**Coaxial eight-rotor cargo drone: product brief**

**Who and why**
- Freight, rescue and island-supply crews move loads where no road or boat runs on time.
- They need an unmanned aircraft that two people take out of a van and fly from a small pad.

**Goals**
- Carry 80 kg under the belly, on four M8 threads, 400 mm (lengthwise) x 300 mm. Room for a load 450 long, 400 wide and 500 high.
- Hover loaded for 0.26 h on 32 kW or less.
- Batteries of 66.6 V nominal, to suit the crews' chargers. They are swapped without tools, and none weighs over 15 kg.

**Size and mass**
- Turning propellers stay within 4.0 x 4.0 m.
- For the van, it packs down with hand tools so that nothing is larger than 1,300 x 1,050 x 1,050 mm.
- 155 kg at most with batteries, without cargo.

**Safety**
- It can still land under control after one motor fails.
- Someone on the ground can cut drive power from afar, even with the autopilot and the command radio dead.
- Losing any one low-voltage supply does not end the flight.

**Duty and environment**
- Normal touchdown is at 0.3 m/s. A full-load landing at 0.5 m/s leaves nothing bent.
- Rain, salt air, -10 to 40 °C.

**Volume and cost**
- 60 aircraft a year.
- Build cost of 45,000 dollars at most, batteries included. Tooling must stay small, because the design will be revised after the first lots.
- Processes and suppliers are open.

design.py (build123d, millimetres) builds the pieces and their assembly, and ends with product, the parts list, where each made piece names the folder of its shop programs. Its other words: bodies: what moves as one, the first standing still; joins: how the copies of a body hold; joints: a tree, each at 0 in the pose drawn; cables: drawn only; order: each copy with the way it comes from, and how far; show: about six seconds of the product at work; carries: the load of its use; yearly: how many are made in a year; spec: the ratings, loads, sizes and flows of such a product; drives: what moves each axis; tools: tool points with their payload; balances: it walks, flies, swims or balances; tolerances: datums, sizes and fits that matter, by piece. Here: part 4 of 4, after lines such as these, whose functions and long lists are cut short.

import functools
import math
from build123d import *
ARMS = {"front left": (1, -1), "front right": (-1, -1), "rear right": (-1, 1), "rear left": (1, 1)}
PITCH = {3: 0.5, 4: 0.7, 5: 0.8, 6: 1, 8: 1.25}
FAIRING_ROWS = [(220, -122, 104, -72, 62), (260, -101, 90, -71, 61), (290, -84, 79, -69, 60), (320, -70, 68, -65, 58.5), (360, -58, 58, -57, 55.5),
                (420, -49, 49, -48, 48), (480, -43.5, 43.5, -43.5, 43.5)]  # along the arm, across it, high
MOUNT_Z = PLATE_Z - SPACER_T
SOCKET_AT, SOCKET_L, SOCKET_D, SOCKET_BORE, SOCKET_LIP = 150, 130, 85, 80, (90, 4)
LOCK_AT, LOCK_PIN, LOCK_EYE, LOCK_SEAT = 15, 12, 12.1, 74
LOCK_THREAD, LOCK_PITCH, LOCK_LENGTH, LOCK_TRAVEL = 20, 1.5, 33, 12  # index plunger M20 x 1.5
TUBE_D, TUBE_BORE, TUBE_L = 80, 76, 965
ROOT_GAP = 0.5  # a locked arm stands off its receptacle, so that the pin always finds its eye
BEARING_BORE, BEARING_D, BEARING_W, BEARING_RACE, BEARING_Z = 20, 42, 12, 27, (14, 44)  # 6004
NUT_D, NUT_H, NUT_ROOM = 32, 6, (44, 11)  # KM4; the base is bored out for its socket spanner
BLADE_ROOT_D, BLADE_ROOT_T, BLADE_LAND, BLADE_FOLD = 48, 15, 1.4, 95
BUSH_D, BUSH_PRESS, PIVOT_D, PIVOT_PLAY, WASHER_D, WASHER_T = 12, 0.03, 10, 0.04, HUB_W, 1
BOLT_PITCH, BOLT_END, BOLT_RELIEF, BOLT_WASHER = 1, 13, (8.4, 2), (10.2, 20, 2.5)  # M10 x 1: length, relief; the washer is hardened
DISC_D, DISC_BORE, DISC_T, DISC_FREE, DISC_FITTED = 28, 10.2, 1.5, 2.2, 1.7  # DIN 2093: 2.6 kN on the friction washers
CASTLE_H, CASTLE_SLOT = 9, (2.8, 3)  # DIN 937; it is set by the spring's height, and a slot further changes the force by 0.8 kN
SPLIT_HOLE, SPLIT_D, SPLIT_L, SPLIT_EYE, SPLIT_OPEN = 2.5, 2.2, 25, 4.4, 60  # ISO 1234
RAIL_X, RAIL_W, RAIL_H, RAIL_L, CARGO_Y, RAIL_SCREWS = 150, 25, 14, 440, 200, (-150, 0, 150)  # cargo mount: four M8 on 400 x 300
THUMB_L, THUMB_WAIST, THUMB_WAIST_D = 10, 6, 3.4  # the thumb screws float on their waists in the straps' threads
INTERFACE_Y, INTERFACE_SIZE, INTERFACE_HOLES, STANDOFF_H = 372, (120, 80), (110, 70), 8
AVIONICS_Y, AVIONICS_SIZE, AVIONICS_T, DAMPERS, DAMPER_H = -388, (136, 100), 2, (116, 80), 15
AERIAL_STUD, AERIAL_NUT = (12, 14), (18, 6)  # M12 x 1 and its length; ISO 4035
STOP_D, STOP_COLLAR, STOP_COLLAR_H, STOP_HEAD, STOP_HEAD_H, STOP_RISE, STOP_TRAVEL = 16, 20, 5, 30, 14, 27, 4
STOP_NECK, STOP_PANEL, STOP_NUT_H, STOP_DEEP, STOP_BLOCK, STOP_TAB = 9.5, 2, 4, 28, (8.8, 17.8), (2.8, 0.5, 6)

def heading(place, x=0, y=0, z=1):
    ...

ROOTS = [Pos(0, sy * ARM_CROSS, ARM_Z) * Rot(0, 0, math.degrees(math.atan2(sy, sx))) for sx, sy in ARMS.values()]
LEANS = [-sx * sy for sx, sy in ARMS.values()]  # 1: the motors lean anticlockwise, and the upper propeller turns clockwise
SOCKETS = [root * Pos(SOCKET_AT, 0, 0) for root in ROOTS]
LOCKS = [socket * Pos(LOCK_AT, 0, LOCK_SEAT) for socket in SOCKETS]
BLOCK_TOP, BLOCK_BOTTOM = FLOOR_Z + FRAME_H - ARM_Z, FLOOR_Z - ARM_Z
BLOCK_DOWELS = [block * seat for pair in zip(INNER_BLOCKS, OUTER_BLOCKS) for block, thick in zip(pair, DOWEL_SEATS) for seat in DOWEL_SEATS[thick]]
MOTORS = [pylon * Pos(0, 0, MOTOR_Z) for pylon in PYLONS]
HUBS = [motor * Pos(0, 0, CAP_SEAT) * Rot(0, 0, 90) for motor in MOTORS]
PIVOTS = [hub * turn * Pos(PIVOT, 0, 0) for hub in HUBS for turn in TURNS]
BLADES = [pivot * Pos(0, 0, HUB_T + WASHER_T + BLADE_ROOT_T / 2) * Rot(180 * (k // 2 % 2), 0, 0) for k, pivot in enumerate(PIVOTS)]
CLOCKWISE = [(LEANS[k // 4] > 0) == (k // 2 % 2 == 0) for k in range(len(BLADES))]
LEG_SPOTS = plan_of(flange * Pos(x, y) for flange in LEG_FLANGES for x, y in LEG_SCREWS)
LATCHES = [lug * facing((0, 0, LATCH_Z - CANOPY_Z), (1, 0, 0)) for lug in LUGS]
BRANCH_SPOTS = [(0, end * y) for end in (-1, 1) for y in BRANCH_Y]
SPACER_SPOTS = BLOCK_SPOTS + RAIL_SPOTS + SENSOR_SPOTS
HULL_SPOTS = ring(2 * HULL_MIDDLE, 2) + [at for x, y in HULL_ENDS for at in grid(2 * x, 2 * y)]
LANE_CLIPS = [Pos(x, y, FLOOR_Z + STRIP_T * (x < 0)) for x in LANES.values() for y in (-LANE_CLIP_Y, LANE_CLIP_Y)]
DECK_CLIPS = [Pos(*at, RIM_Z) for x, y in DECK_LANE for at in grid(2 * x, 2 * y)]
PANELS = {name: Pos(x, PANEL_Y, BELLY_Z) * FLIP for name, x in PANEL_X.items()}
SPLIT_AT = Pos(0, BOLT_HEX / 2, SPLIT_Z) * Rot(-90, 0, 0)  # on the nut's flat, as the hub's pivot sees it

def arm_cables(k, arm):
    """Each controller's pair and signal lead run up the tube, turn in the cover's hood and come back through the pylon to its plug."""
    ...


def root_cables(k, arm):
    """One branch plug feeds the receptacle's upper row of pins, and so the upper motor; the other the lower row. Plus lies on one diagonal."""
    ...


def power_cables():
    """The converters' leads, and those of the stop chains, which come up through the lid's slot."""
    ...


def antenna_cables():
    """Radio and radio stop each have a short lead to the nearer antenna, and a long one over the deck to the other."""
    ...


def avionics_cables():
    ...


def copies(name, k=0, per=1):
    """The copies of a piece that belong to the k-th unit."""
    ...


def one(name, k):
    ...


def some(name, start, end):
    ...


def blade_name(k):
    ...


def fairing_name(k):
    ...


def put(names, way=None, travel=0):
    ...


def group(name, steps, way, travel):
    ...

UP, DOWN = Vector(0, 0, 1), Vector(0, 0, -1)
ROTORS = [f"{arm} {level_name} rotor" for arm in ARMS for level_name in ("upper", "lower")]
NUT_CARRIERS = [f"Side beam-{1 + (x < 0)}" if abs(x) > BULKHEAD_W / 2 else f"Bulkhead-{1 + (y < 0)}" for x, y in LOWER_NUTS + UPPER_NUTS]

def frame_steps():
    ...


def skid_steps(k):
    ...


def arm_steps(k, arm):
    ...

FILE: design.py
def propeller_steps(n):
    out, pair = heading(HUBS[n]), (2 * n, 2 * n + 1)
    steps = [put(one("Hub", n)), put([one("Blade bolt", b) for b in pair], -out, 50), put([one("Friction washer", 2 * b) for b in pair], out, 40)]
    for b in pair:
        steps += group(f"blade {b + 1}", [put(blade_name(b)), put(one("Blade bush", b), out, 20)], out, 40)
    return steps + [put([one("Friction washer", 2 * b + 1) for b in pair], out, 25), put(one("Hub cap", n), out, 25),
                    *(put([one(part, b) for b in pair], out, 20) for part in ("Disc spring", "Blade washer", "Blade nut")),
                    *(put(one("Split pin", b), heading(PIVOTS[b] * SPLIT_AT), SPLIT_L + 5) for b in pair)]


def order():
    steps = [put("Hull-1"), put("Stop guard-1", DOWN, 10), put(["Stop button body-1", "Stop button head-1"], DOWN, 45),
             put(["Arming switch-1", "Payload socket-1"], DOWN, 35),
             put(["Stop button nut-1", *some("Panel nut", 0, 2), *some("Vent mesh", 0, 4)], UP, 35), put("Stop button contacts-1", UP, 10)]
    steps += [put(copies("Screw well", k, 2), heading(LATCHES[2 * k]), 20) for k in range(2)]
    steps += group("frame", frame_steps(), UP, 180)
    for k in range(len(HULL_SPOTS)):
        steps += group(f"hull bush {k + 1}", [put(one("Hull bush", k)), put(one("Hull washer", k), UP, 10)], DOWN, 10)
    steps.append(put(some("Hull screw", 0, len(HULL_SPOTS)), DOWN, 20))
    for k in range(2):
        steps += group(f"skid {k + 1}", skid_steps(k), DOWN, 20)
    steps += [put(some("Skid screw", 0, len(LEG_SPOTS)), DOWN, 37), put(some("Cargo rail", 0, 2) + ["Camera-1", "Radar-1"], DOWN, 20),
              put(some("Rail screw", 0, 6) + some("Sensor screw", 0, 4), DOWN, 35), put("Gasket-1", UP, 20)]
    for k, arm in enumerate(ARMS):
        out = heading(ROOTS[k], 1, 0, 0)
        steps += group(f"{arm} fairing", [put(fairing_name(k)), put(one("Arm wiper", k), -out, 240)], out, 40)
        steps += group(f"{arm} arm", arm_steps(k, arm), out, ARM_TRAVEL + 10)
        steps += group(f"{arm} plunger", [put([one("Lock body", k), one("Lock pin", k)]), put(one("Plunger nut", k), DOWN, 40)], UP, 50)
    for n, rotor in enumerate(ROTORS):
        steps += [*group(f"{rotor} propeller", propeller_steps(n), heading(HUBS[n]), 20), put(copies("Hub screw", n, 4), heading(HUBS[n]), 45)]
    steps.append(put(some("Battery pack", 0, 4), UP, 140))
    for k in range(2):
        steps += group(f"strap {k + 1}", [put(one("Battery strap", k)), put(one("Strap pad", k), DOWN, 10)], UP, 60)
    canopy = [put("Canopy-1"), put("Canopy flange-1", DOWN, 10)]
    for k, latch in enumerate(LATCHES):
        canopy += group(f"lug {k + 1}", [put(one("Canopy lug", k)), put(one("Stud catch", k), -heading(latch), 15)], -heading(latch), 30)
    steps += [put(some("Thumb screw", 0, 4), UP, 15), *group("canopy", canopy, UP, 100)]
    return steps + [put(copies("Canopy stud", k, 2), heading(LATCHES[2 * k]), 30) for k in range(2)]


def bodies():
    moving = {"frame": [], "stop button": ["Stop button head-1"]}
    arm_pieces = {"Arm tube": 1, "Root liner": 1, "Arm plug": 1, "Tip liner": 1, "Tip dowel": 1, "Tip bracket": 2, "Clamp screw": 4, "Collar": 2,
                  "Speed controller": 2, "Controller screw": 8, "Tip cover": 1, "Lens": 2, "Lamp board": 1,
                  "Lamp screw": 2, "Cover screw": 2, "Motor plate": 2, "Plate screw": 8, "Motor screw": 8, "Motor base": 2, "Stator key": 2,
                  "Stator core": 2, "Stator winding": 2, "Bearing outer ring": 4, "Outer spacer": 2, "Circlip": 2, "Cable grommet": 2,
                  "Plug dowel": 1, "Controller plug": 2, "Phase plug": 2, "Tip gasket": 1, "Wave washer": 2}
    rotor_pieces = {"Bearing inner ring": 2, "Inner spacer": 1, "Motor shaft": 1, "Shaft nut": 1, "Rotor cap": 1, "Rotor ring": 1, "Magnet ring": 1,
                    "Hub": 1, "Hub cap": 1, "Hub screw": 4, "Blade bolt": 2, "Disc spring": 2, "Blade washer": 2, "Blade nut": 2, "Split pin": 2,
                    "Friction washer": 4}
    for k, arm in enumerate(ARMS):
        moving[f"{arm} arm"] = [copy for name, per in arm_pieces.items() for copy in copies(name, k, per)]
        moving[f"{arm} lock"] = [one("Lock pin", k)]
    for n, rotor in enumerate(ROTORS):
        moving[rotor] = [copy for name, per in rotor_pieces.items() for copy in copies(name, n, per)]
    return moving | {f"blade {b + 1}": [blade_name(b), one("Blade bush", b)] for b in range(len(BLADES))}


ARM_TRAVEL = FAIRING_ROWS[-1][0] - SOCKET_AT


def joints():
    def joint(name, kind, on, place, way, **more):
        return {"name": name, "type": kind, "on": on, "moves": name, "at": list(place.position), "axis": list(way), **more}

    found = [joint("stop button", "slide", "frame", PANELS["stop"], UP, range=[0, STOP_TRAVEL])]
    for k, arm in enumerate(ARMS):  # with their pinch screws slackened, the arms come off; the packs stay in until then and keep the aircraft on its skids
        found.append(joint(f"{arm} lock", "slide", "frame", LOCKS[k], UP, range=[0, LOCK_TRAVEL]))
        found.append(joint(f"{arm} arm", "slide", "frame", SOCKETS[k], heading(SOCKETS[k], 1, 0, 0), range=[-ROOT_GAP, ARM_TRAVEL], comes_out=True,
                           after={f"{arm} lock": LOCK_TRAVEL}, holds_by=[one("Lock pin", k), one("Root liner", k)]))
    found += [joint(rotor, "hinge", f"{list(ARMS)[n // 2]} arm", MOTORS[n], heading(MOTORS[n]) * -LEANS[n // 2]) for n, rotor in enumerate(ROTORS)]
    return found + [joint(f"blade {b + 1}", "hinge", ROTORS[b // 2], pivot, heading(pivot), range=[-BLADE_FOLD, BLADE_FOLD],
                          holds_by=[one("Friction washer", 2 * b + 1), blade_name(b)]) for b, pivot in enumerate(PIVOTS)]


def joins():
    def pairs(a, b, count, how, per=1):
        return [[one(a, k), one(b, k // per), how] for k in range(count)]

    return [["Canopy flange-1", "Canopy-1", "glue"], *pairs("Canopy lug", "Canopy flange", 4, "glue", 4), ["Gasket-1", "Deck-1", "glue"],
            *pairs("Stud catch", "Canopy lug", 4, "glue"), *pairs("Canopy stud", "Stud catch", 4, "snap"),
            *pairs("Hull nut", "Base plate", len(HULL_SPOTS), "press", len(HULL_SPOTS)), *pairs("Hull washer", "Hull bush", len(HULL_SPOTS), "glue"),
            *pairs("Hull spacer", "Base plate", len(SPACER_SPOTS), "glue", len(SPACER_SPOTS)), ["Stop guard-1", "Hull-1", "glue"],
            *[[fairing_name(k), other, "glue"] for k in range(4) for other in ("Hull-1", one("Arm wiper", k))],
            *pairs("Screw well", "Hull", 4, "glue", 4), *pairs("Vent mesh", "Hull", 4, "glue", 4),
            *pairs("Hatch guard", "Deck", 2, "glue", 2), ["Slot guard-1", "Service lid-1", "glue"],
            *[[clip, "Deck-1", "glue"] for clip in some("Cable clip", len(LANE_CLIPS), len(LANE_CLIPS + DECK_CLIPS))],
            *[[one("Block dowel", k), one(("Inner block", "Outer block")[k // 2 % 2], k // 4), "press"] for k in range(len(BLOCK_DOWELS))],
            *[[one("Cable clip", k), "Bus strip-1" if clip.position.X < 0 else "Base plate-1", "glue"] for k, clip in enumerate(LANE_CLIPS)],
            *[[one("Frame nut", k), carrier, "press"] for k, carrier in enumerate(NUT_CARRIERS)], *pairs("Strap nut", "Bulkhead", 4, "press", 2),
            *pairs("Socket sleeve", "Inner block", 4, "clamp"), *pairs("Socket sleeve", "Outer block", 4, "clamp"),
            *pairs("Socket key", "Outer block", 4, "press"), *pairs("Branch plug", "Branch socket", len(BRANCH_SPOTS), "snap"),
            *pairs("Leg doubler", "Skid", 4, "glue", 2), *pairs("Plug dowel", "Root liner", 4, "press"), *pairs("Tip gasket", "Tip cover", 4, "glue"),
            *pairs("Leg socket", "Leg flange", 4, "weld"), *pairs("Strap pad", "Battery strap", 2, "glue"),
            *[[f"{bar} bar-1", "Bus strip-1", "glue"] for bar in ("Switched", "Minus", "Pack")], ["Flight controller-1", "Avionics tray-1", "glue"],
            ["Satellite antenna-1", "Deck-1", "glue"], ["Satellite antenna-2", "Service lid-1", "glue"],
            *pairs("Root liner", "Arm tube", 4, "glue"), *pairs("Tip liner", "Arm tube", 4, "glue"), *pairs("Arm plug", "Root liner", 4, "glue"),
            *pairs("Tip dowel", "Tip liner", 4, "press"), *pairs("Collar", "Arm tube", 8, "glue", 2),
            *pairs("Tip bracket", "Arm tube", 8, "clamp", 2), *pairs("Cable grommet", "Tip bracket", 8, "glue"),
            *pairs("Lens", "Tip cover", 8, "glue", 2), *pairs("Stator key", "Motor base", 8, "press"), *pairs("Stator core", "Motor base", 8, "glue"),
            *pairs("Motor shaft", "Rotor cap", 8, "press"), *pairs("Rotor ring", "Rotor cap", 8, "glue"),
            *pairs("Bearing outer ring", "Motor base", 16, "glue", 2),
            *pairs("Magnet ring", "Rotor ring", 8, "glue"), *[[one("Blade bush", b), blade_name(b), "press"] for b in range(len(BLADES))]]


def made(name, material, finish, **more):
    return {name: {"folder": name.lower().replace(" ", "_"), "material": material, "finish": finish, **more}}


def bought(name, unit, material, finish, grams, **more):
    return {name: {"bought": unit, "material": material, "finish": finish, "grams": grams, **more}}


def thread(male, d, pitch, start, end):
    return {"male": male, "d": d, "pitch": pitch, "from": [0, 0, start], "to": [0, 0, end]}


AL_6061, AL_7075, AL_5052, BLACK, GRAPHITE = "aluminium 6061-T6", "aluminium 7075-T6", "aluminium 5052-H32", "black anodised", "#38393b plastic"
# Screws are of class 10.9 and black zinc-nickel plated. Those without a lock nut carry a nylon patch, and the shaft nuts are set with threadlocker;
FASTENERS = {"Pinch screw": "ISO4762 M6x50", "Socket key": "ISO2338 6x16", "Frame nut": "CLINCH M4", "Strap nut": "CLINCH M5",
             "Floor screw": "ISO10642 M4x10", "Deck screw": "ISO7380 M4x8", "Lid screw": "ISO7380 M3x6", "Lower block screw": "ISO10642 M5x12",
             "Upper block screw": "ISO7380 M5x12", "Plug dowel": "ISO2338 3x8", "Plunger nut": "ISO4035 M20x1.5",
             "Leg bolt": "ISO4762 M6x60", "Leg nut": "ISO7040 M6", "Skid screw": "ISO4762 M6x35", "Rail screw": "ISO4762 M6x25",
             "Tray screw": "ISO10642 M4x10", "Bus screw": "ISO7380 M5x10", "Box screw": "ISO7380 M3x6", "Damper screw": "ISO7380 M3x6",
             "Board screw": "ISO4762 M3x6", "Sensor screw": "ISO7380 M4x12", "Tip dowel": "ISO2338 4x10", "Clamp screw": "ISO4762 M5x25",
             "Controller screw": "ISO4762 M4x12", "Lamp screw": "TAPPING 2.2x6.5", "Cover screw": "ISO4762 M4x12", "Plate screw": "ISO7380 M4x12",
             "Motor screw": "ISO10642 M6x20", "Stator key": "ISO2338 4x16", "Hub screw": "ISO4762 M5x45", "Pin screw": "ISO10642 M4x10",
             "Radio stop screw": "ISO7380 M3x6", "Hull screw": "ISO7380 M4x16", "Hull nut": "CLINCH M4", "Block dowel": "ISO2338 6x12",
             "Antenna nut": "ISO4035 M12x1", "Bearer screw": "ISO7380 M6x25"}
PLUNGER = "index plunger M20x1.5, pin 12, travel 12, with rest position and a sensor whose contact shuts when the pin is down"
STOP = "emergency stop button 16 mm, 30 mm head, twist release, 4 NC that open by force"
OUTRUNNER = "frameless outrunner motor kit 116 x 36, 45 KV, 4 kW, 10 kW peak"
CONTROLLER = "potted sensorless speed controller 18S, 120 A, 200 A peak, isolated PWM and CAN, with latching supply and phase plugs"
BLADE = "folding propeller blade for 58 in, carbon epoxy on a foam core, its spar wound round the eye, {}"
QUARTER_TURN = "push-to-close quarter-turn fastener 5 mm, {}"
PANEL_THREAD = [thread(True, 16, 1, -10, 0)]

product = {
    "name": "Coaxial eight-rotor cargo drone",
    "yearly": 60,
    "pieces": {
        **made("Hull", "PC", GRAPHITE),
        **made("Canopy", "ASA", "#eef2f8 plastic"),
        **made("Canopy flange", "ASA", "#eef2f8 plastic"),
        **made("Gasket", "foam", "black foam"),
        **made("Canopy lug", "PA12", "black plastic"),
        **made("Screw well", "PA12", GRAPHITE),
        **made("Hull spacer", AL_6061, BLACK),
        **made("Stop guard", "PA12", "black plastic"),
        **made("Arm wiper", "foam", "black foam"),
        **made("Fairing left", "PA12", GRAPHITE),
        **made("Fairing right", "PA12", GRAPHITE),
        **made("Base plate", AL_6061, BLACK),
        **made("Deck", AL_6061, BLACK),
        **made("Service lid", AL_6061, BLACK),
        **made("Hatch guard", "PA12", "black plastic"),
        **made("Slot guard", "PA12", "black plastic"),
        **made("Side beam", AL_5052, "aluminium"),
        **made("Bulkhead", AL_5052, "aluminium"),
        **made("Inner block", AL_7075, BLACK,
               threads=[{"male": False, "d": LOCK_THREAD, "pitch": LOCK_PITCH, "from": [0, BLOCK_TOP, LOCK_AT], "to": [0, SOCKET_D / 2, LOCK_AT]}]),
        **made("Outer block", AL_7075, BLACK),
        **made("Socket sleeve", AL_7075, BLACK),
        **made("Skid", AL_6061, "#38393b paint"),
        **made("Leg doubler", AL_6061, "aluminium"),
        **made("Leg socket", AL_6061, "#38393b paint"),
        **made("Leg flange", AL_6061, "#38393b paint"),
        **made("Cargo rail", AL_6061, BLACK),
        **made("Tray bearer", AL_6061, "aluminium"),
        **made("Battery tray", AL_6061, BLACK),
        **made("Guide pin", AL_6061, "aluminium"),
        **made("Battery strap", AL_5052, "aluminium"),
        **made("Strap pad", "foam", "black foam"),
        **made("Bus strip", "phenolic laminate", "brown plastic"),
        **made("Switched bar", "copper", "orange paint"),
        **made("Minus bar", "copper", "black paint"),
        **made("Pack bar", "copper", "orange paint"),
        **made("Interface board", "FR4", "green plastic"),
        **made("Avionics tray", "phenolic laminate", "brown plastic"),
        **made("Root liner", AL_7075, BLACK),
        **made("Tip liner", AL_6061, BLACK),
        **made("Tip bracket", AL_6061, BLACK),
        **made("Cable grommet", "rubber EPDM", "black rubber"),
        **made("Collar", AL_6061, BLACK),
        **made("Tip cover", "PA12", GRAPHITE),
        **made("Tip gasket", "foam", "black foam"),
        **made("Lens", "acrylic", "#55575a plastic"),
        **made("Lamp board", "FR4", "green plastic"),
        **made("Motor plate", AL_6061, BLACK),
        **made("Motor base", AL_6061, BLACK),
        **made("Inner spacer", "steel C45", "steel"),
        **made("Outer spacer", AL_6061, "aluminium"),
        **made("Motor shaft", "alloy steel 42CrMo4", "blackened steel"),
        **made("Rotor cap", AL_6061, BLACK),
        **made("Rotor ring", "mild steel S235", "#48494b paint"),
        **made("Hub", AL_7075, BLACK),
        **made("Hub cap", AL_7075, BLACK),
        **made("Blade bolt", "alloy steel 42CrMo4", "nickel"),
        **made("Hull bush", AL_6061, BLACK),
        **made("Hull washer", "foam", "black foam"),
        **{name: {"bought": size, "finish": "blackened steel"} if size.startswith("ISO") else {"bought": size} for name, size in FASTENERS.items()},
        "Bearing outer ring": {"bought": "BEARING 6004"}, "Bearing inner ring": {"bought": "BEARING 6004"},
        **bought("Blade cw", BLADE.format("clockwise"), "carbon fibre", "#707173 plastic", 270),
        **bought("Blade ccw", BLADE.format("anticlockwise"), "carbon fibre", "#707173 plastic", 270),
        **bought("Arm tube", f"roll-wrapped carbon tube {TUBE_D} x {TUBE_BORE}, {TUBE_L} long", "carbon fibre", GRAPHITE, 735),
        **bought("Arm receptacle", "floating blind-mate receptacle, 4 finger-safe sockets 200 A, 10 signal contacts, 2 guide pins", "PBT and copper",
                 "orange plastic", 150),
        **bought("Arm plug", "blind-mate plug, 4 pins 200 A and 10 signal contacts", "PBT and copper", "orange plastic", 130),
        **bought("Receptacle screw", "shoulder screw 5 x 6, M4, 12.9", "alloy steel 12.9", "blackened steel", 3.4, threads=[thread(True, 4, PITCH[4], -2, -8)]),
        **bought("Canopy stud", QUARTER_TURN.format("captive spring-ejected stud with folding bail"), "stainless steel", "blackened steel", 11),
        **bought("Stud catch", QUARTER_TURN.format("flanged receptacle with spring jaws"), "stainless spring steel", "stainless steel", 3),
        **bought("Lock body", PLUNGER, "zinc steel", "zinc steel", 66, threads=[thread(True, LOCK_THREAD, LOCK_PITCH, -1, -LOCK_LENGTH)]),
        **bought("Lock pin", PLUNGER, "steel", "red plastic", 66),
        **bought("Battery pack", "lithium pack 18S 66.6 V 40 Ah with handle, switch, protection board, thermistor and 400 A fuse", "cased lithium cells",
                 "#4a5568 plastic", 12500),
        **bought("Thumb screw", "captive knurled thumb screw DIN 464 M5 x 10, waisted", "stainless steel", "stainless steel", 14,
                 threads=[thread(True, 5, PITCH[5], -THUMB_WAIST, -THUMB_L)]),
        **bought("Pack socket", "finger-safe battery blade socket 400 A with signal pins", "PBT and copper", "orange plastic", 75),
        **bought("Branch socket", "finger-safe two-pole busbar socket 180 A, with strip fuse 80 V 150 A", "PA6 and copper", "yellow plastic", 70),
        **bought("Branch plug", "keyed latching two-pole plug 180 A, 8 mm contacts for 16 mm2", "PA6 and copper", "yellow plastic", 42),
        **bought("Supply tap", "shrouded fused busbar tap, 3 x 15 A, with signal pass-through", "PBT and copper", "black plastic", 50),
        **bought("Contactor", "DC contactor 100 V 600 A, 1500 A for 30 s, with precharge, two auxiliary contacts and terminal shrouds, coil 12 V 3 W",
                 "PBT and copper", "grey plastic", 770),
        **bought("Converter", "potted DC converter 36-90 V to 12 V 10 A, short-circuit proof", "aluminium", "aluminium", 90),
        **bought("Standoff", "hexagon standoff M3 x 8, male and female", "brass", "brass", 1.6,
                 threads=[thread(True, 3, PITCH[3], 0, -6), thread(False, 3, PITCH[3], STANDOFF_H, STANDOFF_H - 6)]),
        **bought("Damper", "gel mount 12 x 15 M3, stud and tapped hole", "silicone gel between steel plates", "black rubber", 4,
                 threads=[thread(True, 3, PITCH[3], 0, -6), thread(False, 3, PITCH[3], DAMPER_H, DAMPER_H - 5)]),
        **bought("Cable clip", "self-adhesive cable clip for 3 to 5 mm", "PA6", "black plastic", 1),
        **bought("Vent mesh", "woven wire disc 48 mm, 0.5 mesh", "stainless steel", "stainless steel", 2),
        **bought("Flight controller", "autopilot with three inertial sensors, two barometers, compass and log, supplies 12 V and 5 V, 5 W",
                 "aluminium", "orange plastic", 110),
        **bought("Radio", "command and video radio 2.4 GHz, 12 V 8 W, for two antennas", "aluminium", "blue plastic", 75),
        **bought("Radio stop", "radio emergency stop receiver 868 MHz, 12 V 1 W, for two antennas, 4 NC that open on command only, ready output, "
                 "with its hand transmitter", "aluminium", "yellow plastic", 85),
        **bought("Satellite receiver", "dual-antenna RTK receiver 5 V 2 W", "aluminium", "grey plastic", 60),
        **bought("Satellite antenna", "multi-band patch antenna 60 mm, self-adhesive", "ceramic and ASA", "black plastic", 70),
        **bought("Radio antenna", "sealed puck antenna 868 MHz and 2.4 GHz, 44 x 20, two leads, stud M12x1", "ASA and brass", "black plastic", 45,
                 threads=[thread(True, AERIAL_STUD[0], 1, 0, AERIAL_STUD[1])]),
        **bought("Camera", "sealed flight camera 12 V 2 W", "aluminium", "black plastic", 70),
        **bought("Radar", "radar altimeter 24 GHz, 12 V 2 W", "PC", "black plastic", 55),
        **bought("Stop button body", STOP, "PA6", "black plastic", 5, threads=[thread(True, STOP_D, 1, -STOP_NECK, -0.5)]),
        **bought("Stop button head", STOP, "PA6", "red plastic", 6),
        **bought("Stop button nut", STOP, "PA6", "grey plastic", 1.5, threads=[thread(False, STOP_D, 1, -STOP_PANEL - STOP_NUT_H, -STOP_PANEL)]),
        **bought("Stop button contacts", STOP, "PA6", "grey plastic", 5),
        **bought("Arming switch", "sealed panel selector switch 16 mm, 2 positions, maintained, 2 NO 3 A, with red lamp 12 V", "PA6", "red plastic", 18,
                 threads=PANEL_THREAD),
        **bought("Payload socket", "circular panel socket M16, 4 pins, 10 A", "brass", "nickel", 16, threads=PANEL_THREAD),
        **bought("Panel nut", "hex lock nut M16x1, 19 across flats, 2.5 high", "brass", "nickel", 2.6, threads=[thread(False, 16, 1, 0, 2.5)]),
        **bought("Speed controller", CONTROLLER, "aluminium", "#303133 plastic", 700),
        **bought("Controller plug", CONTROLLER, "PA6 and copper", "black plastic", 28),
        **bought("Phase plug", CONTROLLER, "PA6 and copper", "black plastic", 14),
        **bought("Stator core", OUTRUNNER, "silicon steel", "steel", 1200),
        **bought("Stator winding", OUTRUNNER, "copper", "copper", 450),
        **bought("Magnet ring", OUTRUNNER, "neodymium", "nickel", 320),
        **bought("Circlip", "bore circlip DIN 472 42 x 1.75, groove 44.5 x 1.85", "spring steel", "blackened steel", 5.4, flexible=True),
        **bought("Wave washer", "wave spring washer for bearing 6004, 41.6 x 35 x 0.5, 75 N", "spring steel", "bright steel", 1.6, flexible=True),
        **bought("Disc spring", f"disc spring DIN 2093, 28 x 10.2 x 1.5, {DISC_FREE} high when free, 2720 N", "spring steel", "zinc steel", 6.3),
        **bought("Blade washer", "hardened flat washer 10.2 x 20 x 2.5, 300 HV", "hardened steel", "zinc steel", 4.6),
        **bought("Blade nut", "thin castle nut DIN 937 M10x1", "steel", "zinc steel", 10, threads=[thread(False, PIVOT_D, BOLT_PITCH, 0, CASTLE_H)]),
        **bought("Split pin", "opened split pin ISO1234 2.5 x 25, zinc-plated steel", "mild steel", "zinc steel", 1, flexible=True),
        **bought("Shaft nut", "bearing lock nut KM4 M20 x 1", "steel", "steel", 19, threads=[thread(False, BEARING_BORE, 1, 0, NUT_H)]),
        **bought("Friction washer", "thrust washer 10.5 x 46 x 1 of fibre-filled bearing polymer, 80 MPa", "PA66 GF30", "dark grey plastic", 2.3),
        **bought("Blade bush", "wrapped composite bush 10 x 12 x 15", "mild steel strip with sintered bronze and PTFE lining", "tin-plated steel", 3.9),
    },
    "bodies": bodies(),
    "joins": joins(),
    "joints": joints(),
    # The dowels' holes are drilled and reamed through deck and blocks at once, on the bare frame with its sleeves in; the pieces then stay a set.
    "tolerances": {"together": [["Deck", "Inner block"], ["Deck", "Outer block"]]},
    # 45 rpm/V is 0.212 N m/A: 99 A give 21 N m, 189 A give 40 N m. At 217 kg it hovers at 1,960 rpm on 18 N m, and with one motor out on 24 N m and 113 A;
    # 2,600 rpm take 61 V and 32 N m, and lift 389 kg, 1.8 times its weight.
    "drives": [{"joint": rotor, "by": [one("Stator core", n), one("Magnet ring", n)], "rated": 21, "peak": 40, "speed": 15600, "brake": False}
               for n, rotor in enumerate(ROTORS)],
    "tools": [{"on": "Cargo rail-1", "at": [0, 0, MOUNT_Z - RAIL_H], "payload_kg": 80}],
    "balances": True,
    "carries": [{"on": ["Cargo rail-1", "Cargo rail-2"], "newtons": 800}],
    # Pack rail, 66.6 V (75.6 V full), 480 A in hover, 1,250 A in bursts: four packs, pack sockets, pack bar and minus bar, 150 mm2 each.
    # Drive rail: contactor, switched bar, and for each speed controller its own fused branch socket, plug and 16 mm2 pair through the arm's connector
    #   (60 A, 155 A in bursts); three 10 mm2 phase leads to each stator. The motors have no brake or encoder.
    # Throttle: one PWM line and signal ground from the autopilot to each controller. Speed, current and heat come back on a CAN star at 250 kbit/s,
    #   which takes over the throttle if a PWM line fails.
    # Rails A and B, 12 V, 10 A each, from the first two converters. Either alone carries all that flight needs, 2.7 A: each feeds, through a fuse and
    #   a diode of its own, the radio stop (0.1 A) and, by link a, the autopilot with radio, camera, radar and satellite receiver (1.7 A).
    #   B also feeds the 5 V 2 A module: the second supply of autopilot and receiver (1.4 A), by link b.
    # Rail C, 12 V, 10 A: the third feeds the payload socket and, through a fuse for each arm, the lamps. Nothing that flight needs hangs on it.
    # Stop chains: rails A and B each feed the contactor's coil (0.25 A) through a fuse, one pole of the arming switch, two contacts of the stop button
    #   and two of the radio stop. Any of the three opens both chains, a stop even with one contact welded. The autopilot reads each chain by itself
    #   and arms only with both shut, the radio stop ready, and after it has seen both open in the stops' test before flight.
    #   With rotors turning the radio stop is used, which needs neither autopilot nor command radio; the button is for work on the aircraft.
    # Arming: the autopilot pulls the contactor in on the pilot's command from afar. One auxiliary contact holds it through an autopilot's reset, and
    #   lets go when the autopilot disarms or an arm is unlocked. The other lights the four lamps and the switch's knob while the drive rail is live.
    # Interlock loop: through each arm's shortest pins and its plunger's sensor to the autopilot, which arms only with all four arms home and locked;
    #   in flight it warns and cuts nothing. The arms' leads have plugs of 10, 12, 14 and 16 ways at the board, and can't be swapped.
    "cables": [*(cable for k, arm in enumerate(ARMS) for cable in arm_cables(k, arm) + root_cables(k, arm)),
               *power_cables(), *antenna_cables(), *avionics_cables()],
    "order": order(),
    "show": [{"light": True, "seconds": 0.5}, {"move": {rotor: 360 for rotor in ROTORS}, "seconds": 1.5},
             {"move": {rotor: 1440 for rotor in ROTORS}, "seconds": 1.5, "steady": True},
             {"move": {rotor: 2340 + 360 * ("rear" in rotor) for rotor in ROTORS}, "seconds": 1.5, "steady": True},
             {"move": {rotor: 3600 + 360 * CLOCKWISE[2 * n] for n, rotor in enumerate(ROTORS)}, "seconds": 1.5, "steady": True}],
    "spec": {"grams": 120000,
             "volts": 66.6, "watts": 32000, "run_hours": 0.26, "mates": [["Cargo rail-1", "M8"], ["Cargo rail-2", "M8"]],
             "loads": [{"on": "Hub-1", "newtons": 575, "way": [0, 0, 1]}, {"on": "Hub-2", "newtons": 575, "way": [0, 0, 1]}]},  # a propeller's full thrust
}
